To: design team
Subject: flip inspection station for solar modules

Our integrator builds module lines for solar factories and needs a station where an inspector can see the front glass of each laminate before it goes on. Laminates arrive lying flat, glass down. The station takes one off its own conveyor, stands it up through 90 degrees facing the inspector, lights it from behind, and lays it back.

We expect to build 60 a year. We have a general machine-building shop for cutting, forming, machining, welding, assembly and wiring, with outside suppliers for castings, mouldings, extrusions, gears, heat treatment and coatings.

Needs:
- Laminates 1,560 to 2,500 mm long, 950 to 1,400 mm wide, 5 mm thick, up to 50 kg, short edge first. Each site changes size a few times a year.
- Neighbouring conveyors carry at 930 mm above the floor.
- Edges may arrive up to 40 mm out of place, skew included. They must leave within 3 mm.
- One module every 25 s, with at least 6 s of that for looking.
- Nothing hard or oily may touch the glass.
- The inspector steps up to the module from an open front, and motion must stop while anyone is there. Both ends and the rear are guarded to at least 1.8 m.
- If power or air fails, nothing may drop or let go.
- Site space: 3,300 mm along the line, 2,400 mm across, 2,800 mm clear height with a module upright. Total mass at most 1,200 kg.
- Supply: three-phase 380 V, 2 kW nameplate load, air at 0.6 MPa.

The integrator sets the station on uneven factory floors and bolts it down. Fitters must be able to work safely beneath anything that is raised.

The designer's answer:

**What the glass-down module demands**

The inspector wants the underside. If I tilt the conveyor itself, its belts lie across the face to be inspected. So I take the module from above, lift it clear and raise its front edge. The underside then faces the open front, and the lamps sit behind it.

The largest laminate is 1,400 mm wide. Held only by its long edges it would sag about 8 mm, even as solid 5 mm glass. It needs support in the middle as well.

**One column behind, an open front**

Two columns at the ends of a 2.5 m module would need two lifts kept in step. One rear column with a cantilever arm needs one lift and leaves the front open above a low cabinet, but it must carry the overhang.

I estimate 90 kg for the tilting frame, 60 kg for the arm and 65 kg for the carriage. With the module upright, the moment at the guides is (140 × 1.03 + 60 × 0.45) × 9.81 = 1.7 kN m. Across blocks 195 mm apart on two rails, that is 4.3 kN per block. Size 35 profile guides, rated at about 49 kN a block, carry it easily.

The column is two 100 × 100 × 12 tubes, tied by channels. The arm is two 50 × 100 × 6 tubes on a floor plate. Even the tubes alone would see only about 21 MPa at the root. The upright load hangs at y = -155, inside the front levelling feet at y = -280, so the base does not depend on its anchors to stand.

**Three heights for the lift**

The lift needs a pick height, an inspection height and a raised service position. An air cylinder is sure of only two, so I use a servo with rack and pinion.

- Load: 265 kg × 9.81 = 2.6 kN.
- Drive: 7.2 N m × 20 / 0.039 m, less about 8% loss, gives 3.4 kN at 400 mm/s.
- Overhung pinion: 5 kN peak / cos 20° = 5.3 kN on a reducer shaft rated for 6 kN. The margin is thin, so the drive limits the force.

The module meets the belts 720 mm below the top, and the hooks work at 724. Polyurethane buffers start at 732 and give about 14 mm, which should stop the carriage before the cups' plungers go solid at 750; this is to be tested. Leaving out the motor's rotor, a crash at full speed and force puts in ½ × 265 × 0.4² + 7,600 × 0.014 = 128 J. That peaks near 18 kN and loads the arm about five times its normal weight, so the tubes alone would see about 105 MPa, against a yield of 235. The rotor, about 0.002 kg m², adds ½ × 0.002 × (0.4 × 20 / 0.039)² = 42 J through the pinion, so buffer travel and reducer load must be reworked with it before release.

Tilting happens 196 mm below the top. There the swinging rear hook rail passes 43 mm above the belts.

**Standing it up**

Tilt has two end positions, which suits an air cylinder. It pulls on a crank above the hinge, and its 210 mm stroke gives 90 degrees.

- Level: 140 × 9.81 × 0.068 = 93 N m needed. An 80 mm bore pulls 2,540 N on a 63 mm lever, which is 160 N m.
- Upright: about 210 N m needed, 2,540 × 0.168 = 427 N m available.

A 63 mm bore would give about 100 N m when level, with almost nothing left to start the swing. Two shock absorbers catch the frame as it comes level. The cylinder's end lock holds it upright.

**Gripping, centring and squaring at once**

Separate cylinders on each side would push the module wherever the stronger one wanted. Instead, two swivel levers draw the front and rear hook rails in equally, and two tie bars keep the levers in step. The lever pins lie on a 55 mm radius and turn 79 degrees, which moves each rail 70 mm.

Two 40 mm cylinders pull 660 N each. Sliding a 50 kg module on the belts takes about 245 N at a friction of 0.5. Shut, the acetal jaws stand 1 mm off each edge and reach 22 mm under the glass. Open, they clear it by 48 mm. Eight suction cups hold up the middle.

Size changes are rare, so a powered width axis is not worth having. The rail carriers slide along their rods and are locked by pinch screws.

**Three belts that stay in step**

Lanes 365 mm apart support even a 950 mm module. One gear motor turns a 17 mm hexagon shaft through all three pulley hubs. It gives 24 N m / 0.0586 m = 410 N, against about 150 N to slide the module's weight over the HDPE wear strips. Lanes and hinge share one sealed bearing size, 6005.

**Making sixty a year**

That volume pays for jigs and for one extrusion die, for the lane beams, but not for moulds.

- Base, column, arm, stand and fence: S235 tube and plate, sawn or cut, then welded.
- Guide and rack seats, and the arm's flange: machined after welding, because welding pulls them out of true.
- Tilting frame: sawn aluminium slot profile, so lamps, hooks and the outer cup brackets bolt on without special holes.
- Cabinet, trough and small brackets: cut and bent sheet.
- Hubs, pins, studs and axles: turned C45.
- Jaws: milled acetal.

Guides, cylinders, drives, sensors, belts and lamps are bought.

**Leads across two moving axes**

Servo power, encoder, control, air and lamp leads rise in the column, bend over in an energy chain and come forward through an 88 mm hole in the carriage. The valves sit in the arm, so only five 6 mm leads cross the hinge, in a loop that slackens as the frame rises.

**Assembly and service**

1. Level the base, then bolt on the column and stand.
2. Lay the lanes loosely on the stand, thread the hexagon shaft through, then tighten them.
3. Fit guides, rack, carriage, arm and lift drive.
4. Build the tilting frame on a table and raise it to its hinge.
5. Add the cabinet, then the fence.

For work underneath, an M20 bolt goes in below a dog on the raised carriage. It is stowed in the hole beside it.

**Check against the brief**

Not yet in the model that follows: slot curtains, rod clamp and higher slots in the fence feet. All three hold up its release.

- Module range and 50 kg: met. Short modules are held by the four inner hooks and four inner cups.
- Transfer height: met. Belts are at 932 mm, trimmed by the levelling feet.
- 40 mm arrival error: met, 48 mm. Leaving within 3 mm: 1 mm at the jaws, or up to 2.4 mm at the ends of a short module lying askew, plus joint play and the carriers' setting. Only 0.6 mm is left for these, so they must be added up, then tested.
- Cycle: belts 6.7 s, hooks 1.6 s, lift 3.2 s, tilt 4 s, clearing the cups 1 s and looking 6 s make 22.5 s. That leaves 2.5 s for the inspector to step up and back out of the scanner's field, so it is to be tested. At 1.6 m/s it allows a field 2 m deep; if the stopping distance needs more, the belts must run faster.
- Light from behind: partly missed. The lamps cover 2,114 × 940 mm, so the margins of the largest module get only slanting light, and the cups stand in front of the lamps and cast shadows. Longer lamps would foul the hook rails when set for 950 mm, so would the buyer accept this light?
- Glass contact: to be tested. Only acetal, rubber and belt backing are meant to touch it, but the drive pulleys' flanges lie just 0.9 mm below the belts' surface, so a belt is changed once it stands less than 0.5 mm above them. The hinge bearings above the glass are sealed. The levers' bushes are open, and oiled bronze could drip there, so they are dry acetal.
- Guarding: missed at the module slots. The height is met at 2,090 mm, but the 245 mm high slots still admit an arm, even with the neighbouring conveyors in place. Each needs a light curtain that stops all motion, muted only while a module passes; its distance from the frame follows from the stopping time, and whether the 185 mm spare at each end is enough must be checked.
- Open front: a laser scanner stops the drives and valves. Stopping distance to be tested.
- Power or air failure: missed in mid-swing, not yet shown at the end positions. There the motor brake must hold 2,600 × 0.039 / 20 = 5.1 N m, the tilt lock 210 / 0.168 = 1,250 N and each clamp lock about 245 N; their ratings must be confirmed. In mid-swing only trapped air holds the frame, so leakage must be tested. The tilt cylinder must also get a spring-applied rod clamp, for which its pins must move apart. How far the clevis, the arm's bridge and the valves then move back has to be worked out, and the stroke and levers with them. The cups' vacuum fades in time, and then the hooks alone hold the module.
- Space: met, if the slot curtains fit. 2,930 × 2,151 mm, and 2,523 mm high over the upright frame.
- Mass: met, 1,080 kg, with 120 kg left for slot curtains and rod clamp.
- Supply: met. 1.5 + 0.2 + 0.24 = 1.94 kW nameplate, at 380 V and 0.6 MPa.
- Size changes: met. Each carrier slides the (1,400 - 950) / 2 = 225 mm needed.
- Uneven floors: open. The levelling feet, anchored by M12, follow a dip of 15 mm, but the fence feet only 5 mm. Their slots must reach higher, and the buyer must say how uneven the floors are.
- Safe work beneath: met by the tilt cut-off and a class 8.8 service bolt, bent at 2,600 × 35 / 476 = 191 MPa of its 640.
- Sixty a year: met, with jigs and one extrusion die.

One more question stays open. The top edge of the widest module stands at 2,459 mm, so the inspector sees it from below. Is that view good enough for the buyer, or is a step needed?

Tilting at the wrong height could crush a fitter beneath, so I don't leave that to control logic. The two switches at inspection height go to the safety relay, which feeds the tilt valve only while both see the carriage's flag. Everywhere else, the raised service position included, the valve has no current.

design.py (build123d, millimetres) builds the pieces and their assembly, and ends with product, the parts list, where each made piece names the folder of its shop programs. Its other words: bodies: what moves as one, the first standing still; joins: how the copies of a body hold; joints: a tree, each at 0 in the pose drawn; stops: copies that meet at the end of a range; loops: pins that close a linkage; couples: gears, screws, belts and cables; cables: drawn only; order: each copy with the way it comes from, and how far; show: about six seconds of the product at work; stands: false if it is held, hung or bolted down; mounted: what a wall, door or bench holds; carries: the load of its use; yearly: how many are made in a year; spec: the ratings, loads, sizes and flows of such a product; drives: what moves each axis; tools: tool points with their payload; unit: two parts of one bought reducer or screw. Part 1 of 5:

FILE: design.py
"""90 degree flip inspection station for solar modules: conveyor, lift column, tilting clamp frame, cabinet and fence."""

import math
from contextlib import contextmanager

from build123d import *


X, Y, Z = Vector(1, 0, 0), Vector(0, 1, 0), Vector(0, 0, 1)
SIDES = (-1, 1)
CORNERS = [(sx, sy) for sx in SIDES for sy in SIDES]
HANDS, ENDS = {-1: "left", 1: "right"}, {-1: "front", 1: "rear"}
LINE_Y = -68  # middle of the module's path


def circle_points(across, count=4, start=45):
    angles = [math.radians(start + 360 * k / count) for k in range(count)]
    return [(across / 2 * math.cos(a), across / 2 * math.sin(a)) for a in angles]


def square_points(x, y):
    return [(sx * x, sy * y) for sx, sy in CORNERS]


# Metric fasteners
PITCH = {3: 0.5, 4: 0.7, 5: 0.8, 6: 1, 8: 1.25, 10: 1.5, 12: 1.75, 16: 2, 20: 2.5}
CLEAR = {3: 3.4, 4: 4.5, 5: 5.5, 6: 6.6, 8: 9, 10: 11, 12: 13.5, 16: 17.5, 20: 22}
CAP_HEAD = {3: (5.5, 2.5), 4: (7, 3), 5: (8.5, 4), 6: (10, 5), 8: (13, 6), 10: (16, 8), 12: (18, 10), 16: (24, 14)}  # across, key
BUTTON_HEAD = {5: (9.5, 3), 6: (10.5, 4), 8: (14, 5), 12: (21, 8)}
HEX_HEAD = {5: (8, 3.5), 20: (30, 12.5)}  # across flats, high
NUT = {"ISO4032 M6": (6, 10, 5.2), "ISO4032 M20": (20, 30, 18), "ISO4035 M16x1": (16, 24, 8), "ISO4035 M20x1.5": (20, 30, 10)}
BEARING_BORE, BEARING_RING, BEARING_D, BEARING_W = 25, 32, 47, 12  # ball bearing 6005-2RS
BEARING_JOURNAL, BEARING_SEAT = BEARING_BORE + 0.01, BEARING_D - 0.02  # k5 and N7, for the ring that turns
SLIP_JOURNAL, SLIP_SEAT = BEARING_BORE - 0.02, BEARING_D + 0.02  # g6 and H7, for the ring that stands
SPACER_D, SPACER_BORE, SPACER_L = 31, 25.2, 8  # against the inner rings
WASHER_D, WASHER_T = 30, 3
LUG_W, LUG_T = 30, 12
LEAD_IN = 0.5
SINK_6, SINK_10 = (11, 6.5), (18, 11)  # counterbores for M6 and M10: across, deep
SUNK_HEAD = 2.24  # ISO 10642, in diameters

# Base
COLUMN_X = 245  # uprights, base beams and stand legs
BEAM_W, BEAM_H, BEAM_WALL, BEAM_R = 100, 80, 12, 18
BASE_Z0, BASE_Y0, BASE_L = 150, -497, 1500
BASE_Z1 = BASE_Z0 + BEAM_H
BASE_MID = BASE_Y0 + BASE_L / 2
SPAN = 2 * COLUMN_X - BEAM_W
CROSS_BEAM_Y = (-280, 740, 953)
LEVELLER_Y, LEVELLER_D, FOOT_PAD_W, FOOT_PAD_T = (-280, 930), 100, 70, 20
LEVELLER_T, LEVELLER_LUG = 8, 95  # the anchor hole lies outside the base beam
BEARER_Y, BEARER_L, BEARER_W, BEARER_H, BEARER_SCREW_X = (-475, -395), 1200, 40, 25, 560
SEAT_L, SEAT_W, SEAT_T, SEAT_Y = 590, 200, 20, 903
SEAT_BOLTS = [(s * x, y) for s in SIDES for x, y in ((245, -60), (80, -60), (150, 70), (50, 70))]
DUCT_X, DUCT_W, DUCT_L = 175, 80, 1125
SCANNER_SCREW_X = 65  # a scanner under the base guards the open front

# Column and lift
CARRIAGE_Y, CARRIAGE_Z, CARRIAGE_W, CARRIAGE_H, CARRIAGE_T = 820, 1995, 595, 360, 20
CARRIAGE_STEP, BLOCK_ROOM = 4, 1  # the left blocks lie against the step between the milled seats, the right ones have room
CARRIAGE_BACK = CARRIAGE_Y + CARRIAGE_T + CARRIAGE_STEP
LIFT_DOWN, LIFT_UP = 732, 15
LIFT_BELTS, LIFT_PICK, LIMIT_PAST = 720, 724, 4  # the module meets the belts; the hooks open and shut; overrun that trips a limit switch
GUIDE_X, GUIDE_H, RAIL_W, RAIL_H, RAIL_Z0, RAIL_L, RAIL_GRIP = 243, 48, 34, 29, 1050, 1120, 17  # size 35 profile guide
RAIL_SCREW_Z = [RAIL_Z0 + 40 + 80 * k for k in range(14)]
BLOCK_W, BLOCK_L, BLOCK_H, BLOCK_DZ = 100, 112, 40.5, 97.5
BLOCK_HOLES = square_points(41, 31)
PAD_Y, PAD_T, PAD_W, RACK_PAD_W, PAD_OUT = CARRIAGE_Y + CARRIAGE_T + GUIDE_H, 15, 70, 120, 280
PAD_RIB = 3  # milled off the welded pads; what stands between the left rail and the rack is the datum of both
UPRIGHT_W, UPRIGHT_WALL, UPRIGHT_Y0, COLUMN_TOP, CAP_T = 100, 12, PAD_Y + PAD_T, 2085, 15
UPRIGHT_Y, UPRIGHT_Y1, UPRIGHT_Z0 = UPRIGHT_Y0 + UPRIGHT_W / 2, UPRIGHT_Y0 + UPRIGHT_W, BASE_Z1 + 2 * SEAT_T
CHANNEL_W, CHANNEL_H, CHANNEL_WALL, CHANNEL_Z = 160, 60, 10, (620, 1070, 1517, 1838)
BACK_W, BACK_Z0, BACK_Z1, BACK_T, BACK_SCREW_Z = 560, 340, 2070, 5, (380, 930, 1480, 2030)
TROUGH_Y, TROUGH_W, TROUGH_LEG, TROUGH_Z0, TROUGH_L, TROUGH_T = 941, 75, 40, 780, 1100, 2
TROUGH_SCREW_Y, TROUGH_SCREW_Z = 925, (850, 1800)
CHAIN_X, CHAIN_Y, CHAIN_W, CHAIN_T, CHAIN_R, CHAIN_TOP = 150, 902, 72, 25, 75, 2035  # the energy chain stands in the trough and bends over to x = 0
CHAIN_LEADS, LEAD_PITCH = (8, 7, 8, 8, 6), 11  # servo, encoder, control, hose, lamps
LEAD_Y = [CHAIN_Y + LEAD_PITCH * (k - 2) for k in range(5)]
LOW_CLAMP_Z, FIXED_CLAMP_Z, MOVING_CLAMP_Z, CLAMP_L = 900, 1180, 1895, 30
CLAMP_SCREWS = [(s * 20, 0) for s in SIDES]
MODULE, PINION_TEETH, PRESSURE_ANGLE, BACKLASH, PINION_W, PINION_HUB_D, PINION_HUB_L = 3, 26, 20, 0.15, 28, 56, 26
PINION_R, RACK_PITCH = MODULE * PINION_TEETH / 2, math.pi * MODULE
RACK_W, RACK_ABOVE, RACK_BELOW, RACK_SCREW_X = 30, 5, 101, -16  # teeth above and below the pinion
RACK_SCREW_Z = [1175 + 120 * k for k in range(9)]
SERVO_X, SERVO_Z = -119, 2106
RACK_X = SERVO_X - PINION_R  # pitch line
RIB_X = (RAIL_W / 2, GUIDE_X + RACK_X + MODULE - RACK_W)  # from the left rail's middle
REDUCER_W, REDUCER_FLANGE, REDUCER_D, REDUCER_L, REDUCER_PILOT, REDUCER_BOLT = 120, 14, 112, 160, 90, 50
ADAPTER_T, ADAPTER_SPIGOT, ADAPTER_GRIP, ADAPTER_SCREWS = 40, 70, 27, circle_points(90)
OUTPUT_D, PINION_Y, KEY_W, KEY_H, KEY_L, KEY_SEAT, KEYWAY_TO = 32, 832, 10, 8, 50, 11, 19.3  # DIN 6885 key
OUTPUT_SHOULDER, OUTPUT_SCREW, OUTPUT_THREAD = 40, 12, 28  # DIN 332 centre thread in the shaft's end
SERVO_W, SERVO_L, SERVO_FLANGE, SERVO_PILOT, SERVO_BOLT, SERVO_SHAFT, ENCODER_D, ENCODER_L = 130, 210, 12, 110, 51.3, 22, 85, 46
GUARD_X, GUARD_Z, GUARD_W, GUARD_FOOT, GUARD_OUT, GUARD_DOWN, GUARD_T, GUARD_SCREW = -112, 2155, 80, 20, 56, 95, 2, 12  # over the pinion
CABLE_HOLE_X, CABLE_HOLE_Z, CABLE_HOLE_D = 7, 2096, 88
BUFFER_D, BUFFER_L, BUFFER_Y = 40, 60, 830
LEDGE_W, LEDGE_T, LEDGE_L, LEDGE_Z = 60, 25, 95, CARRIAGE_Z - CARRIAGE_H / 2 - LIFT_DOWN - BUFFER_L
DOG_X, DOG_W, DOG_H, DOG_L, DOG_SCREW, TOP_BUFFER_Y = -50, 40, 60, 90, 17, 921
DOG_Z = COLUMN_TOP - BUFFER_L - LIFT_UP - DOG_H / 2
SERVICE_X, SERVICE_L, SERVICE_H = (DOG_X - 60, DOG_X), 110, 40  # the service bolt is stowed in the first hole; in the second it bars the raised dog
SERVICE_MID, SERVICE_Z = sum(SERVICE_X) / 2, CHANNEL_Z[-1] + (CHANNEL_W + SERVICE_H) / 2
SWITCH_Y, SWITCH_BAR_Z, SWITCH_BAR_L, SWITCH_BAR_W, SWITCH_BAR_T = 930, 1640, 170, 30, 20
SWITCH_DZ, SWITCH_BAR_SCREW, SWITCH_W, SWITCH_L, SWITCH_GRIP = 25, 70, 18, 36, 14
SWITCH_SCREWS = [(s * 5.5, 0) for s in SIDES]
FLAG_Z, FLAG_H, FLAG_T, FLAG_JOG_Y, FLAG_OUT, FLAG_L, FLAG_SCREW = 1836, 60, 4, 38, 42, 122, 11
LIFT_INSPECT = FLAG_Z - SWITCH_BAR_Z  # the flag covers both switches of the bar; the frame tilts here, where the largest module clears braces and belts
LIMIT_LEAD, LIMIT_SET, LIMIT_L, LIMIT_SCREW = 5, 6, 90, 30  # a limit switch trips before the flag reaches its middle, and is set either way in slots
LIMIT_Z = (FLAG_Z - FLAG_H / 2 - LIFT_PICK - LIMIT_PAST - LIMIT_LEAD, FLAG_Z + FLAG_H / 2 + LIMIT_PAST + LIMIT_LEAD)
SWITCH_Z = sorted([*LIMIT_Z, *(SWITCH_BAR_Z + s * SWITCH_DZ for s in SIDES)])
SWITCH_BOLT_Z = [z + s * dz for z, dz in ((SWITCH_BAR_Z, SWITCH_BAR_SCREW), *((z, LIMIT_SCREW) for z in LIMIT_Z)) for s in SIDES]
AIR_UNIT_X, AIR_UNIT_Z, AIR_UNIT_SCREW, AIR_HOLE_X, AIR_HOLE_Z = -40, 850, 75, 130, 450
ISOLATOR_X, ISOLATOR_Z, ISOLATOR_W, ISOLATOR_H, ISOLATOR_D, ISOLATOR_GLAND = -170, 1250, 90, 120, 52, 25  # on the column's back, outside the guard
ISOLATOR_SCREWS = [(0, s * (ISOLATOR_H / 2 + 10)) for s in SIDES]
COLUMN_EARTH, STAND_EARTH_Z = (115, 880), 330
BLOCK_SCREWS = [(gx + x, gz + z) for gx, gz in square_points(GUIDE_X, BLOCK_DZ) for x, z in BLOCK_HOLES]
DOG_SCREWS = [(DOG_X, DOG_Z - CARRIAGE_Z + s * DOG_SCREW) for s in SIDES]

# Arm and tilt
ARM_X, ARM_Z0, FLOOR_T, ARM_TUBE_W, ARM_TUBE_H, ARM_WALL, ARM_R = 148, 1868, 10, 50, 100, 6, 9
ARM_Z1 = ARM_Z0 + FLOOR_T + ARM_TUBE_H
ARM_MID, ARM_IN = ARM_Z1 - ARM_TUBE_H / 2, ARM_X - ARM_TUBE_W
ROOT_W, ROOT_H, ROOT_T, ROOT_Z = 380, 210, 18, 1937
ROOT_BOLTS = [(s * x, z) for s in SIDES for x, z in ((168, -85), (168, 0), (168, 85), (100, 85))]
ROOT_DOWELS, DOWEL_D, DOWEL_L = [(s * 168, -42) for s in SIDES], 10, 32
DOWEL_SLOT, DOWEL_SLOT_W = 3, DOWEL_D + 0.06  # the second dowel lies in a slot
ROOT_Y, TIP_Y, TIP_T, NOTCH_W, NOTCH_FLOOR = CARRIAGE_Y - ROOT_T, 67, 12, 156, 14
ARM_L = ROOT_Y - TIP_Y - TIP_T
GUSSET_L, GUSSET_H, GUSSET_T, GUSSET_NOSE = 520, 62, 10, 3
BRIDGE_Y, HOSE_X, HOSE_Z, HOSE_HOLE = 494, 72, 1905, 25  # hose holes
HINGE_Z, EAR_X, EAR_T, EAR_R = 1887, 92, 20, 30
HINGE_BLOCK_X, HINGE_BLOCK_T, HINGE_BLOCK_W, HINGE_BLOCK_SCREW = 114, 18, 66, 22
HINGE_POCKET_L, HINGE_POCKET_W, HINGE_POCKET = 34, HINGE_BLOCK_W + 0.1, 2  # pockets in the centre plate put both blocks in line
HINGE_SHAFT_L = 2 * (HINGE_BLOCK_X + HINGE_BLOCK_T) - 1  # short, so that the end washers clamp the inner rings
CRANK_Y, CRANK_Z, CRANK_X, CRANK_T, CRANK_W, CRANK_SCREW = -155, 1957, 13, 20, 50, 14
CLEVIS_Y, CLEVIS_Z, CLEVIS_T, CLEVIS_BOLT = 458, 1931, 10, 36
CLEVIS_BOLTS = square_points(CLEVIS_BOLT, CLEVIS_BOLT)  # ISO 21287, bore 80
PIN_D, PIN_PLAY, PIN_HEAD, PIN_GROOVE, CLIP_T, CLIP_D = 16, 0.05, 22, 12, 1.3, 23
PIN_GRIP = 2 * (CRANK_X + CRANK_T) + 0.3
# A compact cylinder to ISO 21287. Pin to pin it is 404 when in: swivel flange 36, body 54 + 210, end lock 20, rod 20 and M16x1.5 eye 64
TILT, TILT_BORE, TILT_ROD, TILT_CAP, TILT_BACK, TILT_FRONT, TILT_CAP_L, TILT_PISTON = 90, 80, 20, 94, 25, 320, 34, 17
TILT_SCREWS, TILT_SINK = square_points(36, 36), (14, 9)
TILT_OUT = math.hypot(CLEVIS_Y - CRANK_Y, CRANK_Z - CLEVIS_Z)  # pin to pin, level
TILT_WAY = Vector(0, CRANK_Y - CLEVIS_Y, CRANK_Z - CLEVIS_Z) / TILT_OUT
TILT_STROKE = TILT_OUT - math.hypot(CLEVIS_Y - (CRANK_Z - HINGE_Z), HINGE_Z - CRANK_Y - CLEVIS_Z)
ABSORBER_X, ABSORBER_Y, ABSORBER_L, ABSORBER_HOLE, SHELF_Z, SHELF_W = 180, 268, 110, 20.5, 1875, 60
SHELF_LEG, SHELF_T = 60, 8  # rolled angle to EN 10056, its root and toe radii
SHELF_SCREW_Y, SHELF_SCREW_Z, LEVEL_SWITCH_Y, LEVEL_SWITCH_Z = 20, 1912, 325, 1891

# Tilting frame, about the line's middle
PLATE_Z, PLATE_T, PLATE_W = 1832, 20, 450
PLATE_TOP = PLATE_Z + PLATE_T
PLATE_SCREW_X = [102 * k for k in range(-2, 3)]
WINDOW_W, WINDOW_Y, WINDOW_R = 130, (-320, 30), 8
PROFILE, SLOT_W, SLOT_LIP, SLOT_DEPTH, SLOT_ROOM, CORE_D = 40, 8.2, 4, 12.5, 20, 6.8  # 40 series, slot 8
FRAME_L, MAIN_Y, MAIN_Z = 2310, 393, PLATE_Z - PROFILE
MAIN_IN, MAIN_OUT, UPPER_SLOT_Z = MAIN_Y - PROFILE / 2, MAIN_Y + PROFILE / 2, PLATE_Z - PROFILE / 2
LEVER_X, CROSS_DX = 790, 95
CROSS_X = [sx * LEVER_X + s * CROSS_DX for sx, s in CORNERS]
LAMP_X, LAMP_L, LAMP_W, LAMP_H, LAMP_GRIP = [190 * (k - 5.5) for k in range(12)], 940, 24, 34, 6
LEVER_PLATE_L, LEVER_PLATE_W, LEVER_PLATE_T, LEVER_PLATE_SCREW = 224, 120, 10, 40
STUD_D, STUD_FLANGE, STUD_FLANGE_T, STUD_CIRCLE, JOURNAL_D, BUSH_D, BUSH_FLANGE_T = 30, 52, 4, 41, 16, 20, 2
LEVER_Z, LEVER_T, LEVER_R, TIE_R, CLAMP_STROKE, END_PLAY = 1769, 12, 55, 40, 70, 0.25
LEVER_PLAY = 1.5  # over the lever, whose plate keeps its rolled faces
LEVER_TURN = 2 * math.degrees(math.asin(CLAMP_STROKE / 2 / LEVER_R))  # from shut, where the cylinders are fully in and locked, to open
LINK_ARM, TIE_ARM = (X * LEVER_R).rotate(Axis.Z, -LEVER_TURN / 2), (Y * TIE_R).rotate(Axis.Z, -LEVER_TURN / 2)
BAR_T, BAR_END, TIE_PIN, LINK_PIN = 10, 12, 8, 10
SHOULDER_SCREW = {TIE_PIN: (6, 9, 13, 7, 5), LINK_PIN: (8, 10, 16, 8, 6)}  # thread and its length, head across and high, key
ROD_DX, ROD_D, HOOK_RAIL_IN, HOOK_RAIL_Z = 45, 16, 724, 1740
KNUCKLE_W, KNUCKLE_NOSE, KNUCKLE_STEP, KNUCKLE_END, KNUCKLE_THREAD, ROD_L = 26, 10, 14, 34, 12, 445
KNUCKLE_Y = HOOK_RAIL_IN - ROD_L - KNUCKLE_END
LINK_WAY = Vector(ROD_DX, KNUCKLE_Y) - LINK_ARM
LINK_L = LINK_WAY.length
BUSHING_D, BUSHING_L, BUSHING_FLANGE, BUSHING_FLANGE_T, BUSHING_CIRCLE = 28, 70, 48, 6, 38  # plain bushing with the sizes of an LMF16L
BUSHING_PLATE_W, BUSHING_PLATE_T, BUSHING_PLATE_SCREW = 68, 10, 25
CARRIER_W, CARRIER_T, CARRIER_UP, CARRIER_DOWN, CARRIER_SCREW = 56, 15, 25, 70, 16
SLIT_W, SLIT_DOWN, PINCH_Y, PINCH_SINK = 2, 20, 16, 10  # the carriers are slid along their rods for modules down to 950 wide
GRIP_X, GRIP_Y = 46, -325  # the clamp cylinder's rear pivot, from its lever
GRIP_BORE, GRIP_D, GRIP_ROD, GRIP_EYE, GRIP_L, GRIP_FLOOR, GRIP_PISTON = 40, 42, 14, 24, 190, 60, 20
ANCHOR_W, ANCHOR_L, ANCHOR_H, ANCHOR_SCREW_X = 50, 60, 30, 15
HOOK_X, HOOK_W, HOOK_H, HOOK_T, HOOK_SLOT_X, HOOK_SLOT_L = (-945, -320, 320, 945), 100, 120, 6, 38, 24
GLASS_Z, GLASS_T, GLASS_L, GLASS_W, GLASS_MIN_L, GLASS_MIN_W = 1652, 5, 2500, 1400, 1560, 950
JAW_H, JAW_LIP, JAW_REACH, JAW_T, JAW_RAMP = 40, 12, 40, 17, 3  # shut, each jaw stands 1 off the module's edge
JAW_HOLES = [(s * 38, z) for s in SIDES for z in (10, 30)]
CUP_Z, CUP_D, CUP_BRACKET_W, CUP_BRACKET_T, CUP_TOE = 1715, 50, 44, 6, 22
OUTER_CUP_X, OUTER_CUP_Y, INNER_CUP_X, INNER_CUP_Y, HANGER_X, HANGER_SCREW_X, HANGER_SCREW_Y = 950, 168, 245, 130, 200, 173, 12
JUNCTION_L, JUNCTION_H, JUNCTION_D, JUNCTION_SCREW = 140, 60, 40, 60
VALVES_X, VALVES_Y, VALVES_W, VALVES_L, VALVES_H, VALVES_SCREW = 0, 690, 170, 120, 55, 50
CORD_X, CORD_Y, CORD_Z, CORD_SCREW, CORDS = -40, 205, 1803, 19, circle_points(11, 5, 90)  # the leads from the hinge
CORD_SCREWS = [(CORD_X + s * CORD_SCREW, CORD_Y - LINE_Y) for s in SIDES]
PLATE_SCREWS = [(x, s * MAIN_Y) for s in SIDES for x in PLATE_SCREW_X]
HINGE_SCREWS = [(x, y - LINE_Y) for x, y in square_points(HINGE_BLOCK_X + HINGE_BLOCK_T / 2, HINGE_BLOCK_SCREW)]
CRANK_SCREWS = [(x, y + CRANK_Y - LINE_Y) for x, y in square_points(CRANK_X + CRANK_T / 2, CRANK_SCREW)]
HANGER_SCREWS = [(x, y + s * HANGER_SCREW_Y) for x, y in square_points(HANGER_SCREW_X, INNER_CUP_Y) for s in SIDES]
STUD_L = PLATE_Z + LEVER_PLATE_T - LEVER_Z - LEVER_T - LEVER_PLAY
JOURNAL_L = LEVER_T + BUSH_FLANGE_T + LEVER_PLAY
KNUCKLE_SEAT = LEVER_Z + LEVER_T + BAR_T + END_PLAY - MAIN_Z  # the face that the link lies under
CUP_REACH, HANGER_HEEL = OUTER_CUP_X - LEVER_X - CROSS_DX - PROFILE / 2, 42
LINK_Z = LEVER_Z + LEVER_T + END_PLAY / 2
ANCHOR_Z = LEVER_Z + LEVER_T + 2 * BAR_T + END_PLAY
GRIP_Z = ANCHOR_Z - BAR_T / 2 - END_PLAY / 4
GRIP_WAY = (LINK_ARM - Vector(GRIP_X, GRIP_Y)).normalized()
GRIP_SHUT, GRIP_OPEN = (math.dist((GRIP_X, GRIP_Y), (LINK_ARM.X, s * CLAMP_STROKE / 2)) for s in SIDES)

# Conveyor
LANE_Y = [LINE_Y + 365 * k for k in (-1, 0, 1)]
LANE_L, LANE_W, LANE_Z0, LANE_H, LANE_BOX, LANE_FOOT, LANE_WALL, LANE_BED, LANE_LIP = 2420, 40, 788, 131, 34, 18, 3, 5, 10.5
STRIP_L, STRIP_W, STRIP_T, STRIP_SINK = 2400, 34, 5, 10  # the belt's teeth slide on a wear strip, screwed at its middle
PULLEY_X, PULLEY_Z, PULLEY_D, PULLEY_W, PULLEY_TEETH, PULLEY_FLANGE = 1282, 870, 115.8, 34, 46, 122
GROOVE_D, GROOVE_MOUTH, GROOVE_DEPTH, TOOTH_H = 5.5, 6.6, 3.6, 3.4  # HTD 8M
IDLER_D = PULLEY_D - 2 * TOOTH_H  # the belt rides on its teeth here, so both pitch circles are 117.1 and the path is 2 x 2564 + 368 = 5496
BELT_W, BELT_T, SHAFT_AF, SHAFT_PLAY = 30, 4, 17, 0.2
HUB_D, HUB_COLLAR, HUB_LEAD_IN, HUB_KEY_W, HUB_KEY_H, HUB_KEY_L, HUB_KEY_SEAT = 30, 36, 2, 8, 7, 28, 11
HUB_SEAT = HUB_D + 0.03  # p6
SIDE_T, SIDE_IN, SIDE_OUT, SIDE_TOP, SIDE_BOLT_X, SIDE_BOLT_Z = 6, 153, 58, 57, (90, 135), 37
SIDE_PIN, SIDE_PINS = 5, [(112, SIDE_BOLT_Z), (112, LANE_Z0 + LANE_FOOT / 2 - PULLEY_Z)]  # spring pins locate each pair of plates
IDLER_PLATE_T, TAKE_UP, AXLE_END_D, AXLE_L, AXLE_PLAY = 10, 24, 16, 64, 0.3  # two jack screws draw the axle along its slots
JACK_Y, IDLER_SPACER_L = (LANE_W + IDLER_PLATE_T) / 2, (LANE_W - SPACER_L) / 2 - BEARING_W - AXLE_PLAY
SIDE_Y = LANE_W / 2 + SIDE_T
HOUSING_D, HOUSING_T, HOUSING_BOSS, HOUSING_H, HOUSING_SPIGOT, HOUSING_IN, HOUSING_CIRCLE = 90, 6, 56, 11, 56, 5, 74
HOUSING_HOLES, HOUSING_PILOT, HOUSING_FLOAT = circle_points(HOUSING_CIRCLE, 3, 90), HOUSING_SPIGOT - 0.05, 0.2
GEAR_AF, GEAR_L, GEAR_GRIP, GEAR_CAP, MOTOR_D, MOTOR_END, MOTOR_DROP = 100, 88, 78, 60, 84, 272, 15
SHAFT_Y0, SHAFT_Y1 = LANE_Y[0] - SIDE_Y - HOUSING_T - GEAR_L + 2, LANE_Y[2] + SIDE_Y + HOUSING_H
SLEEVE_D, SLEEVE_WALL, SLEEVE_L = 24, 2, LANE_Y[1] - LANE_Y[0] - 2 * (SIDE_Y + HOUSING_H) - 1
TUBE_W, TUBE_WALL, TUBE_R = 40, 3, 4.5  # stand, posts and top rail
STAND_Y0, STAND_Y1, LEG_Y, STAND_TIE_Y, ACCESS_D = -455, 350, (-280, 330), (-280, 235), 12
SHOE_W, SHOE_L, SHOE_T, SHOE_SCREW = 60, 120, 10, 42
EYE_X = (-760, 760)  # a module's front edge passes both sensors, and the motor's encoder counts from there to its stop
END_EYE_X = 1270  # two more must see no glass before the lift may move
EYE_JOG, EYE_RISE, EYE_HEEL, EYE_TOE, EYE_BRACKET_W, EYE_BRACKET_T = 75, 20, 72, 78, 30, 3  # their brackets, jogged over the housing
SHOULDER_BORE = 40

# Cabinet
CABINET_L, CABINET_H, CABINET_D, CABINET_T, CABINET_BACK, CABINET_Z0 = 1350, 480, 270, 2, -330, BASE_Z1 + BEARER_H
CABINET_FRONT, CABINET_Z = CABINET_BACK - CABINET_D, CABINET_Z0 + CABINET_H / 2
DOOR_D, DOOR_GAP, DOOR_HINGE_DZ, DOOR_HINGE_R, DOOR_HINGE_L = 18, 2, 175, 4, 40
DOOR_W, DOOR_Y = CABINET_L / 2 - DOOR_GAP, CABINET_FRONT - DOOR_GAP - DOOR_D
LOCK_X, LOCK_Z, LOCK_W, LOCK_H, MULLION_W, MULLION_T = 68, 550, 22, 80, 50, 3
DOOR_HINGE_X, DOOR_HINGE_Y = CABINET_L / 2 + DOOR_HINGE_R, CABINET_FRONT - DOOR_GAP / 2
JAMB_W, JAMB_T, DOOR_BAR_W, DOOR_BAR_T = 30, 10, 12, 8  # bars behind the hinges
SEAL_W, SEAL_T = 6, 2.8  # squeezed to the door gap, by 29%
LOCK_DEPTH = DOOR_D + DOOR_GAP + MULLION_T
VENT_Y, VENT_L, VENT_W, VENT_Z = -468, 160, 7, [370 + 18 * k for k in range(16)]  # louvres as slots
GLAND_Y, GLAND_Z, GLAND_D, SUPPLY_D = -414, 300, 32, 12
BUTTON_D = 22
ENTRY_W, ENTRY_H, ENTRY_Z, OUTLET_X, OUTLET_D = 70, 40, 287, -600, 32
PANEL_L, PANEL_H, PANEL_T, PANEL_Z, PANEL_SCREW_X, PANEL_SCREW_Z = 600, 380, 5, 520, 280, 170  # two mounting panels
PANEL_X, PANEL_Y = 335, CABINET_BACK - CABINET_T - LUG_T - PANEL_T
DIN_L, DIN_W, DIN_H, DIN_DZ, DIN_SCREW_X = 540, 35, 7.5, 70, (-260, 0, 260)  # EN 60715 top-hat rail
DRIVES = {"Servo drive": (-170, 85, 200, 180), "Brake resistor": (-40, 60, 200, 40), "Inverter": (90, 72, 150, 130)}  # x on the panel, width, height, depth
DEVICES = {  # rail, places along it, width, height, depth
    "Breaker": (1, (215, 155), 54, 85, 70), "Contactor": (1, (90, 40), 45, 80, 90), "Safety relay": (1, (-15,), 45, 100, 110),
    "Lamp relay": (1, (-62,), 16, 80, 75), "Fuse block": (1, (-95,), 36, 90, 100),
    "Power supply": (1, (-160,), 60, 125, 115), "Terminal strip": (-1, (130,), 200, 50, 45), "PLC": (-1, (-130,), 180, 90, 80)}
DRIVE_SCREWS = [(x, s * (h / 2 + 10)) for x, w, h, d in DRIVES.values() for s in SIDES]
EARTH_STUD, EARTH_TAIL, EARTH_X, EARTH_Y, DOOR_EARTH_X, DOOR_EARTH_Z = (50, -170), 20, -330, -540, 600, 330
DIN_SCREWS = [(x, s * DIN_DZ) for s in SIDES for x in DIN_SCREW_X]

# Fence
POST_X, POST_Y, POST_Z0, FENCE_TOP, CONNECTOR_T, PLUG_L = 1390, 990, 100, 2090, 5, 40
FOOT_IN, FOOT_OUT, FOOT_CUT, FOOT_T, ANCHOR_HOLES, ANCHOR_HOLE_D = 35, 75, 25, 6, [(55, 55), (55, -15), (-15, 55)], 13
ANGLE_T, ANGLE_H, ANGLE_SLOT_Z, ANGLE_SLOT_L, FOOT_BOLT_Z = 4, 154, 98, 90, (118, 140)
BAR, BAR_WALL, BAR_R = 30, 3, 4  # panel frames
FENCE_Z0, SLOT_Z0, SLOT_Z1 = 155, 885, 1130
END_PANEL_L = 2 * (POST_Y - TUBE_W / 2 - LUG_T)
TAB_T, TAB_W, TAB_L, TAB_Y, TAB_Z = 3, 30, 70, 952, (455, 975, 1495, 2015)
REAR_X0, REAR_X1 = COLUMN_X + UPRIGHT_W / 2 + TAB_T, POST_X - TUBE_W / 2 - LUG_T
END_LUG_Z, REAR_LUG_Z = (230, 720, 1210, 2000), (260, 930, 1975)
MESH_PITCH, MESH_WIRE = 40, 3
BOX_Z, BOX_H, BOX_W, BOX_D, BOX_FRONT = 1380, 180, 44, 45, 5  # the operator's buttons, beside the right front post
BOX_SCREWS = square_points(8, BOX_H / 2 + 10)
UPPER_H, LOWER_H, REAR_H = FENCE_TOP - SLOT_Z1 - 2 * BAR, SLOT_Z0 - FENCE_Z0 - 2 * BAR, FENCE_TOP - FENCE_Z0 - 2 * BAR
END_BAY, REAR_BAY = (END_PANEL_L - 3 * BAR) / 2, REAR_X1 - REAR_X0 - 2 * BAR
TIE_X, TIE_Y = POST_X - BAR / 2 - LUG_T, -735
BRACE_W, BRACE_WALL, BRACE_R, BRACE_Z, REAR_BRACE_Y, FRONT_BRACE_Y = 25, 2, 3, 2075, 325, -675
RIVET_NUT, WAY_IN = {6: (9, 12), 8: (11, 14)}, 15  # rivet nuts across and long; hole that a screw's head passes
SADDLE_L, SADDLE_T, SADDLE_H, SADDLE_PLAY = 56, 2, 34, 0.3
BRACE_X = POST_X - BAR / 2 - SADDLE_PLAY - SADDLE_T
REAR_BRACE_RUN = POST_Y - BAR / 2 - SADDLE_PLAY - SADDLE_T - REAR_BRACE_Y
FRONT_BRACE_RUN = POST_Y - TUBE_W / 2 - SADDLE_PLAY - SADDLE_T + FRONT_BRACE_Y


# ---------------------------------------------------------------- features

def at(x=0, y=0, z=0, up=Z, along=None):
    """A place whose own z points along up, and whose own x points along along."""
    return Plane((x, y, z), x_dir=along or (X if abs(up.X) < 0.5 else Y * up.X), z_dir=up).location


def block(x, y, z, mode=Mode.ADD):
    """A box between pairs of coordinates; a single number is a size about zero."""
    spans = [sorted(s) if isinstance(s, tuple) else (-s / 2, s / 2) for s in (x, y, z)]
    with Locations(tuple((a + b) / 2 for a, b in spans)):
        Box(*(b - a for a, b in spans), mode=mode)


def boss(d, z0, z1, places=(Location(),), mode=Mode.ADD):
    """A cylinder from z0 to z1 along the z of each place."""
    with Locations(*(place * Pos(0, 0, (z0 + z1) / 2) for place in places)):
        Cylinder(d / 2, abs(z1 - z0), mode=mode)


def holes(d, points=((0, 0),)):
    """Holes right through, along z."""
    with Locations(*points):
        Hole(d / 2)


def bores(d, depth, places):
    """Holes that go in at each place, against its z."""
    boss(d, -depth, 0, places, Mode.SUBTRACT)


def tapped(size, depth, places):
    """Blind threads, drilled three pitches deeper."""
    bores(size, depth, places)
    bores(round(size - PITCH[size], 1), depth + 3 * PITCH[size], places)


def outline(points, plane=Plane.XY):
    """A closed outline; a third number on a point rounds that corner."""
    corners = [p[:2] for p in points]
    area = sum(a[0] * b[1] - a[1] * b[0] for a, b in zip(corners, corners[1:] + corners[:1]))
    with BuildSketch(plane) as sketch:
        Polygon(*(corners if area > 0 else corners[::-1]), align=None)
        for x, y, radius in (p for p in points if len(p) == 3):
            fillet(sketch.vertices().sort_by_distance((x, y, 0))[0], radius)
    return sketch.sketch


def hexagon(across_flats, z=0, sides=6, rotation=0):
    with BuildSketch(Plane.XY.offset(z)) as sketch:
        RegularPolygon(across_flats / 2, sides, major_radius=False, rotation=rotation)
    return sketch.sketch


def tube_section(w, h, wall, radius):
    with BuildSketch() as sketch:
        RectangleRounded(w, h, radius)
        RectangleRounded(w - 2 * wall, h - 2 * wall, radius - wall, mode=Mode.SUBTRACT)
    return sketch.sketch


def angle_section(a, b, t):
    """Bent sheet with its outer corner at the origin, legs along +x and +y, inside radius t."""
    return outline([(0, 0, 2 * t), (a, 0), (a, t), (t, t, t), (t, b), (0, b)])


def joggle_section(a, rise, b, t):
    """Sheet bent to a Z: from -a along y = 0, up the web at x = 0 to t, and on to b along y = rise."""
    return outline([(-a, 0), (t, 0, 2 * t), (t, rise - t, t), (b, rise - t), (b, rise), (0, rise, 2 * t), (0, t, t), (-a, t)])


def u_section(w, h, t):
    """Sheet bent to a U, w wide outside, its back on y = 0 and its legs along +y."""
    half = [(w / 2, 0, 2 * t), (w / 2, h), (w / 2 - t, h), (w / 2 - t, t, t)]
    return outline(half + [(-p[0], *p[1:]) for p in half[::-1]])


def slot_section():
    """A T-slot that opens toward -y at y = 0."""
    half = [(SLOT_W / 2, 0), (SLOT_W / 2, SLOT_LIP), (SLOT_ROOM / 2, SLOT_LIP), (SLOT_ROOM / 2, SLOT_DEPTH - 5), (SLOT_ROOM / 2 - 5, SLOT_DEPTH)]
    return outline(half + [(-x, y) for x, y in half[::-1]])


def profile_section(cells):
    """Slot profile, 40 wide and one or two cells of 40 high."""
    half, slot = PROFILE / 2, slot_section()
    middles = [PROFILE * (k - (cells - 1) / 2) for k in range(cells)]
    with BuildSketch() as sketch:
        RectangleRounded(PROFILE, PROFILE * cells, 2)
        with Locations(Location((0, -half * cells), 0), Location((0, half * cells), 180), *(Location((s * half, y), s * 90) for s in SIDES for y in middles)):
            add(slot, mode=Mode.SUBTRACT)
        with Locations(*((0, y) for y in middles)):
            Circle(CORE_D / 2, mode=Mode.SUBTRACT)
        with Locations(*square_points(half - 5, half * cells - 5)):
            Rectangle(5, 5, mode=Mode.SUBTRACT)
        if cells == 2:
            side = [(4, -13), (10, -7), (17, -7), (17, 7), (10, 7), (4, 13)]
            Polygon(*side, *((-x, -y) for x, y in side), align=None, mode=Mode.SUBTRACT)
    return sketch.sketch


def plain_tube(w, h, wall, radius, length):
    with BuildPart() as part:
        extrude(tube_section(w, h, wall, radius), length)
    return part.part


# ---------------------------------------------------------------- base and column

def make_base_beam():
    with BuildPart() as part:
        extrude(tube_section(BEAM_W, BEAM_H, BEAM_WALL, BEAM_R), BASE_L / 2, both=True)
        bores(10, BEAM_WALL, [at(0, BEAM_H / 2, BASE_MID - y + s * SHOE_SCREW, Y) for y in LEG_Y for s in SIDES])
        bores(CLEAR[20], BEAM_WALL, [at(0, -BEAM_H / 2, BASE_MID - y, -Y) for y in LEVELLER_Y])
    return part.part


def make_cross_beam():
    with BuildPart() as part:
        extrude(tube_section(BEAM_W, BEAM_H, BEAM_WALL, BEAM_R), SPAN / 2, both=True)
        bores(6, BEAM_WALL, [at(0, BEAM_H / 2, DUCT_X, Y)] + [at(0, -BEAM_H / 2, s * SCANNER_SCREW_X, -Y) for s in SIDES])
    return part.part


def make_foot_pad():
    with BuildPart() as part:
        block(FOOT_PAD_W, FOOT_PAD_W, (0, FOOT_PAD_T))
        holes(20)
    return part.part


def make_cabinet_bearer():
    with BuildPart() as part:
        block(BEARER_L, BEARER_W, (0, BEARER_H))
        holes(8, [(s * BEARER_SCREW_X, 0) for s in SIDES])
    return part.part


def make_column_seat():
    with BuildPart() as part:
        block(SEAT_L, SEAT_W, (0, SEAT_T))
        holes(16, SEAT_BOLTS)
    return part.part


def make_column_foot():
    with BuildPart() as part:
        block(SEAT_L, SEAT_W, (0, SEAT_T))
        holes(CLEAR[16], SEAT_BOLTS)
    return part.part


def upright(side, further):
    """Tapped M6 for back sheet and fence tabs, and at the further places."""
    half = UPRIGHT_W / 2
    places = [at(0, half, z, Y) for z in BACK_SCREW_Z] + [at(side * half, TAB_Y - UPRIGHT_Y, z, X * side) for z in TAB_Z] + further
    with BuildPart() as part:
        extrude(tube_section(UPRIGHT_W, UPRIGHT_W, UPRIGHT_WALL, BEAM_R), COLUMN_TOP - UPRIGHT_Z0)
        bores(6, UPRIGHT_WALL, [Pos(0, 0, -UPRIGHT_Z0) * place for place in places])
    return part.part


def make_left_upright():
    return upright(-1, [at(-UPRIGHT_W / 2, SWITCH_Y - UPRIGHT_Y, z, -X) for z in SWITCH_BOLT_Z])


def make_right_upright():
    return upright(1, [at(-UPRIGHT_W / 2, TROUGH_SCREW_Y - UPRIGHT_Y, z, -X) for z in TROUGH_SCREW_Z])


def make_column_channel():
    with BuildPart() as part:
        block(CHANNEL_W, (0, CHANNEL_H), SPAN)
        block(CHANNEL_W - 2 * CHANNEL_WALL, (CHANNEL_WALL, CHANNEL_H), SPAN, Mode.SUBTRACT)
    return part.part


def make_column_cap():
    with BuildPart() as part:
        with BuildSketch():
            RectangleRounded(2 * COLUMN_X + UPRIGHT_W, UPRIGHT_W, 5)
        extrude(amount=CAP_T)
        holes(10, [(DOG_X, TOP_BUFFER_Y - UPRIGHT_Y)])
    return part.part


def make_rail_pad():
    with BuildPart() as part:
        block((PAD_OUT - GUIDE_X - PAD_W, PAD_OUT - GUIDE_X), (0, RAIL_L), (-PAD_T, 0))
        holes(8, [(0, z - RAIL_Z0) for z in RAIL_SCREW_Z])
    return part.part


def make_rack_pad():
    with BuildPart() as part:
        block((GUIDE_X - PAD_OUT, GUIDE_X - PAD_OUT + RACK_PAD_W), (0, RAIL_L), (-PAD_T, 0))
        block(RIB_X, (0, RAIL_L), (0, PAD_RIB))
        holes(8, [(0, z - RAIL_Z0) for z in RAIL_SCREW_Z] + [(GUIDE_X + RACK_X + RACK_SCREW_X, z - RAIL_Z0) for z in RACK_SCREW_Z])
    return part.part


def make_buffer_ledge():
    reach = UPRIGHT_Y0 - BUFFER_Y
    with BuildPart() as part:
        block(LEDGE_W, (reach - LEDGE_L, reach), (-LEDGE_T, 0))
        holes(10)
    return part.part


def make_service_block():
    with BuildPart() as part:
        block(SERVICE_L, SERVICE_H, (0, CHANNEL_H))
        holes(20, [(x - SERVICE_MID, 0) for x in SERVICE_X])
    return part.part


def make_back_sheet():
    with BuildPart() as part:
        block(BACK_W, (0, BACK_Z1 - BACK_Z0), (-BACK_T, 0))
        holes(CLEAR[6], [(s * COLUMN_X, z - BACK_Z0) for s in SIDES for z in BACK_SCREW_Z])
        holes(5, [(AIR_UNIT_X + s * AIR_UNIT_SCREW, AIR_UNIT_Z - BACK_Z0) for s in SIDES])
        holes(5, [(ISOLATOR_X + x, ISOLATOR_Z + z - BACK_Z0) for x, z in ISOLATOR_SCREWS])
        holes(CLEAR[20], [(x, SERVICE_Z - BACK_Z0) for x in SERVICE_X])
        holes(OUTLET_D, [(AIR_HOLE_X, AIR_HOLE_Z - BACK_Z0)])
    return part.part


def make_cable_trough():
    with BuildPart() as part:
        extrude(angle_section(TROUGH_W, TROUGH_LEG, TROUGH_T), TROUGH_L)
        bores(CLEAR[6], TROUGH_T, [at(0, TROUGH_Y - TROUGH_SCREW_Y, z - TROUGH_Z0, -X) for z in TROUGH_SCREW_Z])
        bores(CLEAR[6], TROUGH_T, [at(SPAN / 2 - CHAIN_X - x, 0, z - TROUGH_Z0, -Y) for x, _ in CLAMP_SCREWS for z in (LOW_CLAMP_Z, FIXED_CLAMP_Z)])
    return part.part


def switch_holder(length, bolt, switches):
    with BuildPart() as part:
        block(SWITCH_BAR_W, length, (0, SWITCH_BAR_T))
        holes(CLEAR[6], [(0, s * bolt) for s in SIDES])
        holes(3, [(x, y) for y in switches for x, _ in SWITCH_SCREWS])
    return part.part


def make_switch_bar():
    return switch_holder(SWITCH_BAR_L, SWITCH_BAR_SCREW, (-SWITCH_DZ, SWITCH_DZ))


def make_switch_block():
    with BuildPart() as part:
        add(switch_holder(LIMIT_L, LIMIT_SCREW, (0,)))
        with BuildSketch():
            with Locations(*((0, s * LIMIT_SCREW) for s in SIDES)):
                SlotCenterToCenter(2 * LIMIT_SET, CLEAR[6], rotation=90)
        extrude(amount=SWITCH_BAR_T, mode=Mode.SUBTRACT)
    return part.part


# ---------------------------------------------------------------- lift

def make_rack():
    """Teeth toward +x, pitch line at x = 0, a gap at z = 0."""
    # The cutter rounds the roots of rack and pinion by 0.38 modules; here they are sharp
    flank, half = math.tan(math.radians(PRESSURE_ANGLE)), RACK_PITCH / 4
    top, root = half + MODULE * flank, half - 1.25 * MODULE * flank
    floor, back, low, high = -1.25 * MODULE, MODULE - RACK_W, -RACK_BELOW * RACK_PITCH, RACK_ABOVE * RACK_PITCH
    tooth = [(floor, root), (MODULE, top), (MODULE, RACK_PITCH - top), (floor, RACK_PITCH - root)]
    teeth = [(x, k * RACK_PITCH + z) for k in range(-RACK_BELOW, RACK_ABOVE) for x, z in tooth]
    with BuildPart() as part:
        extrude(outline([(back, low), (floor, low), *teeth, (floor, high), (back, high)], Plane.XZ.offset(-RACK_W / 2)), RACK_W)
        bores(CLEAR[8], RACK_W, [at(RACK_SCREW_X, -RACK_W / 2, z - SERVO_Z, -Y) for z in RACK_SCREW_Z])
    return part.part


def pinion_section():
    """Involute teeth, the first on +x."""
    pressure = math.radians(PRESSURE_ANGLE)
    base, root, tip = PINION_R * math.cos(pressure), PINION_R - 1.25 * MODULE, PINION_R + MODULE

    def flank(tooth, side, r):
        roll = math.acos(min(base / r, 1))
        half = (RACK_PITCH / 2 - BACKLASH) / (2 * PINION_R) + math.tan(pressure) - pressure - math.tan(roll) + roll
        angle = 2 * math.pi * tooth / PINION_TEETH + side * half
        return r * math.cos(angle), r * math.sin(angle)

    radii = [base + (tip - base) * k / 4 for k in range(5)]
    with BuildSketch() as sketch:
        with BuildLine():
            for k in range(PINION_TEETH):
                for side in SIDES:
                    Line(flank(k, side, root), flank(k, side, base))
                    Spline(*(flank(k, side, r) for r in radii))
                RadiusArc(flank(k, -1, tip), flank(k, 1, tip), -tip)
                RadiusArc(flank(k, 1, root), flank(k + 1, -1, root), -root)
        make_face()
    return sketch.sketch


def make_pinion():
    with BuildPart() as part:
        extrude(pinion_section(), PINION_W, dir=Z)
        boss(PINION_HUB_D, -PINION_HUB_L, 0)
        holes(OUTPUT_D)
        chamfer([e for e in part.edges().filter_by(GeomType.CIRCLE) if abs(e.radius - OUTPUT_D / 2) < 0.01], LEAD_IN)
        block((0, KEYWAY_TO), KEY_W, (-PINION_HUB_L, PINION_W), Mode.SUBTRACT)
    return part.part


def make_carriage_plate():
    """Front face at z = 0."""
    servo_x, servo_y, seat, back = SERVO_X, SERVO_Z - CARRIAGE_Z, GUIDE_X - BLOCK_W / 2, CARRIAGE_Y - CARRIAGE_BACK
    with BuildPart() as part:
        block(CARRIAGE_W, CARRIAGE_H, (-CARRIAGE_T, 0))
        block((-seat, seat - BLOCK_ROOM), CARRIAGE_H, (back, 0))
        holes(REDUCER_PILOT, [(servo_x, servo_y)])
        chamfer(part.faces().sort_by(Axis.Z)[-1].inner_wires()[0].edges(), LEAD_IN)
        holes(CLEAR[10], BLOCK_SCREWS + DOG_SCREWS)
        bores(*SINK_10, [at(x, y) for x, y in BLOCK_SCREWS + DOG_SCREWS])
        holes(8, [(servo_x + x, servo_y + y) for x, y in square_points(REDUCER_BOLT, REDUCER_BOLT)])
        holes(CABLE_HOLE_D, [(CABLE_HOLE_X, CABLE_HOLE_Z - CARRIAGE_Z)])
        holes(12, [(x, z + ROOT_Z - CARRIAGE_Z) for x, z in ROOT_BOLTS])
        holes(DOWEL_D - 0.02, [(x, z + ROOT_Z - CARRIAGE_Z) for x, z in ROOT_DOWELS])
        tapped(5, 12, [at(-CARRIAGE_W / 2, FLAG_Z - CARRIAGE_Z + s * FLAG_SCREW, -CARRIAGE_T / 2, -X) for s in SIDES])
        tapped(5, 10, [at(GUARD_X + s * GUARD_W / 4, GUARD_Z + GUARD_SCREW - CARRIAGE_Z, back, -Z) for s in SIDES])
        tapped(6, 10, [at(CHAIN_X - 2 * CHAIN_R + x, MOVING_CLAMP_Z - CARRIAGE_Z, back, -Z) for x, _ in CLAMP_SCREWS])
    return part.part


def make_pinion_guard():
    with BuildPart() as part:
        extrude(joggle_section(GUARD_FOOT, GUARD_OUT, GUARD_DOWN, GUARD_T), GUARD_W / 2, both=True)
        bores(CLEAR[5], GUARD_T, [at(-GUARD_SCREW, 0, s * GUARD_W / 4, -Y) for s in SIDES])
    return part.part


def make_stop_dog():
    with BuildPart() as part:
        block(DOG_W, DOG_H, (-DOG_L, 0))
        tapped(10, 20, [at(0, s * DOG_SCREW) for s in SIDES])
    return part.part


def make_switch_flag():
    with BuildPart() as part:
        extrude(joggle_section(FLAG_JOG_Y, FLAG_OUT, FLAG_L - FLAG_JOG_Y, FLAG_T), FLAG_H / 2, both=True)
        bores(CLEAR[5], FLAG_T, [at(CARRIAGE_T / 2 - FLAG_JOG_Y, 0, s * FLAG_SCREW, -Y) for s in SIDES])
    return part.part


# ---------------------------------------------------------------- arm and hinge

def make_arm_flange():
    with BuildPart() as part:
        block(ROOT_W, ROOT_H, (-ROOT_T, 0))
        holes(CLEAR[12], ROOT_BOLTS)
        holes(DOWEL_D + 0.02, ROOT_DOWELS[:1])
        with BuildSketch():
            with Locations(ROOT_DOWELS[1]):
                SlotCenterToCenter(DOWEL_SLOT, DOWEL_SLOT_W)
        extrude(amount=-ROOT_T, mode=Mode.SUBTRACT)
    return part.part


def arm_tube(side):
    """z runs from the root toward the tip. The right tube has a way in for the clevis pin, the left two threads for the level switch."""
    face = side * ARM_TUBE_W / 2
    with BuildPart() as part:
        extrude(tube_section(ARM_TUBE_W, ARM_TUBE_H, ARM_WALL, ARM_R), ARM_L)
        bores(6, ARM_WALL, [at(face, SHELF_SCREW_Z - ARM_MID, ROOT_Y - ABSORBER_Y + s * SHELF_SCREW_Y, X * side) for s in SIDES])
        if side > 0:
            bores(PIN_HEAD + 3, ARM_TUBE_W, [at(face, CLEVIS_Z - ARM_MID, ROOT_Y - CLEVIS_Y, X)])
        else:
            bores(3, ARM_WALL, [at(face, LEVEL_SWITCH_Z - ARM_MID, ROOT_Y - LEVEL_SWITCH_Y + y, -X) for y, _ in SWITCH_SCREWS])
    return part.part


def make_left_arm_tube():
    return arm_tube(-1)


def make_right_arm_tube():
    return arm_tube(1)

def make_arm_bridge():
    face = -ARM_TUBE_W / 2
    with BuildPart() as part:
        block(ARM_TUBE_W, ARM_TUBE_H, 2 * ARM_IN)
        tapped(10, 20, [at(face, CLEVIS_Z - ARM_MID + z, x, -X) for x, z in CLEVIS_BOLTS])
        bores(HOSE_HOLE, ARM_TUBE_W, [at(face, HOSE_Z - ARM_MID, s * HOSE_X, -X) for s in SIDES])
    return part.part


def make_arm_floor():
    with BuildPart() as part:
        block(2 * (ARM_X - ARM_R), (-ARM_L, 0), (0, FLOOR_T))
        holes(6, [(VALVES_X, VALVES_Y - ROOT_Y + s * VALVES_SCREW) for s in SIDES])
    return part.part


def make_arm_gusset():
    with BuildPart() as part:
        extrude(outline([(0, 0), (0, GUSSET_H), (-GUSSET_L, GUSSET_NOSE), (-GUSSET_L, 0)]), GUSSET_T / 2, both=True)
    return part.part


def make_arm_tip():
    height = ARM_Z1 - ARM_Z0
    half = [(ARM_X, 0), (ARM_X, height), (NOTCH_W / 2, height), (NOTCH_W / 2, NOTCH_FLOOR, 6)]
    with BuildPart() as part:
        extrude(outline(half + [(-p[0], *p[1:]) for p in half[::-1]]), TIP_T)
    return part.part


def make_hinge_ear():
    """The bore is at the origin, the welded edge toward +x."""
    with BuildPart() as part:
        with BuildSketch():
            Circle(EAR_R)
            Polygon((0, -EAR_R), (EAR_R, -EAR_R), (TIP_Y, ARM_Z0 - HINGE_Z), (TIP_Y, EAR_R), (0, EAR_R), align=None)
        extrude(amount=EAR_T / 2, both=True)
        holes(BEARING_BORE)
        chamfer(part.faces().sort_by(Axis.Z)[-1].inner_wires()[0].edges(), LEAD_IN)
        bores(8, EAR_R, [at(0, EAR_R, 0, Y)])
    return part.part


def make_hinge_block():
    """The bearing goes in from +z, up to a shoulder."""
    half, foot = HINGE_BLOCK_W / 2, PLATE_TOP - HINGE_POCKET - HINGE_Z
    with BuildPart() as part:
        extrude(outline([(-half, foot), (half, foot), (half, half, 6), (-half, half, 6)]), HINGE_BLOCK_T)
        holes(BEARING_D - 6)
        bores(BEARING_SEAT, BEARING_W, [at(0, 0, HINGE_BLOCK_T)])
        chamfer(part.faces().sort_by(Axis.Z)[-1].inner_wires()[0].edges(), LEAD_IN)
        tapped(8, 14, [at(s * HINGE_BLOCK_SCREW, foot, HINGE_BLOCK_T / 2, -Y) for s in SIDES])
    return part.part


def make_hinge_shaft():
    half = HINGE_SHAFT_L / 2
    with BuildPart() as part:
        boss(SLIP_JOURNAL, -half, half)
        chamfer(part.edges().filter_by(GeomType.CIRCLE), LEAD_IN)
        tapped(8, 20, [at(0, 0, s * half, Z * s) for s in SIDES])
    return part.part


def make_bearing_spacer():
    return make_ring(SPACER_BORE, SPACER_D, SPACER_L)


def make_crank_post():
    half, foot = CRANK_W / 2, PLATE_TOP - CRANK_Z
    with BuildPart() as part:
        extrude(outline([(-half, foot), (half, foot), (half, 12), (half - 10, 22), (10 - half, 22), (-half, 12)]), CRANK_T)
        holes(PIN_D)
        tapped(10, 20, [at(s * CRANK_SCREW, foot, CRANK_T / 2, -Y) for s in SIDES])
    return part.part


def make_cylinder_pin():
    r, groove, end = (PIN_D - PIN_PLAY) / 2, -PIN_GRIP - CLIP_T - 0.05, -PIN_GRIP - 5
    with BuildPart() as part:
        revolve(outline([(0, 3), (PIN_HEAD / 2 - LEAD_IN, 3), (PIN_HEAD / 2, 3 - LEAD_IN), (PIN_HEAD / 2, 0), (r, 0), (r, -PIN_GRIP), (PIN_GROOVE / 2, -PIN_GRIP),
                         (PIN_GROOVE / 2, groove), (r, groove), (r, end + 1), (r - 1, end), (0, end)], Plane.XZ), Axis.Z)
    return part.part


def make_absorber_shelf():
    with BuildPart() as part:
        extrude(outline([(0, 0), (SHELF_LEG, 0), (SHELF_LEG, SHELF_T), (SHELF_T, SHELF_T), (SHELF_T, SHELF_LEG), (0, SHELF_LEG)]), SHELF_W / 2, both=True)
        bores(ABSORBER_HOLE, SHELF_T, [at(ABSORBER_X - ARM_X, 0, 0, -Y)])
        bores(CLEAR[6], SHELF_T, [at(0, SHELF_SCREW_Z - SHELF_Z, s * SHELF_SCREW_Y, -X) for s in SIDES])
    return part.part


def make_end_washer():
    with BuildPart() as part:
        boss(WASHER_D, 0, WASHER_T)
        holes(8.5)
    return part.part


# ---------------------------------------------------------------- tilting frame and clamps

def make_centre_plate():
    with BuildPart() as part:
        with BuildSketch():
            RectangleRounded(PLATE_W, 2 * MAIN_OUT, 3)
            with Locations(*((0, y - LINE_Y) for y in WINDOW_Y)):
                RectangleRounded(WINDOW_W, WINDOW_W, WINDOW_R, mode=Mode.SUBTRACT)
        extrude(amount=PLATE_T)
        with BuildSketch(Plane.XY.offset(PLATE_T)):
            with Locations(*((s * (HINGE_BLOCK_X + HINGE_BLOCK_T / 2), -LINE_Y) for s in SIDES)):
                RectangleRounded(HINGE_POCKET_L, HINGE_POCKET_W, 5)
        extrude(amount=-HINGE_POCKET, mode=Mode.SUBTRACT)
        holes(CLEAR[6], PLATE_SCREWS)
        bores(*SINK_6, [at(x, y, PLATE_T) for x, y in PLATE_SCREWS])
        holes(CLEAR[8], HINGE_SCREWS)
        holes(CLEAR[10], CRANK_SCREWS)
        holes(6, HANGER_SCREWS + CORD_SCREWS)
    return part.part


def make_main_rail():
    """The front rail is the rear one turned end for end."""
    with BuildPart() as part:
        extrude(profile_section(2), FRAME_L / 2, both=True)
        bores(SLOT_W - 0.1, PROFILE, [at(PROFILE / 2, PROFILE / 2, x, X) for x in CROSS_X])
        bores(BUSHING_D + 1, PROFILE, [at(PROFILE / 2, 0, s * LEVER_X + ROD_DX, X) for s in SIDES])
    return part.part


def make_cross_rail():
    with BuildPart() as part:
        extrude(profile_section(1), MAIN_IN, both=True)
        bores(8, 24, [at(0, 0, s * MAIN_IN, Z * s) for s in SIDES])
    return part.part


def make_hook_rail():
    with BuildPart() as part:
        extrude(profile_section(1), FRAME_L / 2, both=True)
    return part.part


def make_lever_plate():
    with BuildPart() as part:
        with BuildSketch():
            RectangleRounded(LEVER_PLATE_L, LEVER_PLATE_W, 4)
        extrude(amount=LEVER_PLATE_T)
        holes(STUD_D + 0.3)
        holes(4, circle_points(STUD_CIRCLE))
        holes(CLEAR[6], square_points(CROSS_DX, LEVER_PLATE_SCREW))
    return part.part


def make_lever_stud():
    """Hangs from its flange, whose underside is at z = 0."""
    r, end = (JOURNAL_D - PIN_PLAY) / 2, -STUD_L - JOURNAL_L
    with BuildPart() as part:
        revolve(outline([(0, STUD_FLANGE_T), (STUD_FLANGE / 2, STUD_FLANGE_T), (STUD_FLANGE / 2, 0), (STUD_D / 2, 0), (STUD_D / 2, -STUD_L),
                         (r, -STUD_L), (r, end + LEAD_IN), (r - LEAD_IN, end), (0, end)], Plane.XZ), Axis.Z)
        holes(CLEAR[4], circle_points(STUD_CIRCLE))
        tapped(8, 20, [at(0, 0, end, -Z)])
    return part.part


def make_swivel_lever():
    with BuildPart() as part:
        extrude(outline([(LEVER_R + 24, 0, 12), (0, TIE_R + 16, 12), (-LEVER_R - 24, 0, 12), (0, -TIE_R - 16, 12)]), LEVER_T)
        holes(BUSH_D - 0.02)
        holes(8, [(s * LEVER_R, 0) for s in SIDES])
        holes(6, [(0, s * TIE_R) for s in SIDES])
    return part.part


def eyed_bar(between, pin):
    with BuildPart() as part:
        block((-BAR_END, between + BAR_END), 2 * pin, (0, BAR_T))
        holes(pin + 0.02, [(0, 0), (between, 0)])
    return part.part


def make_clamp_link():
    return eyed_bar(LINK_L, LINK_PIN)


def make_tie_bar():
    return eyed_bar(2 * LEVER_X, TIE_PIN)


def make_clamp_rod():
    with BuildPart() as part:
        boss(ROD_D, -ROD_L, 0)
        tapped(8, 20, [at(), at(0, 0, -ROD_L, -Z)])
    return part.part
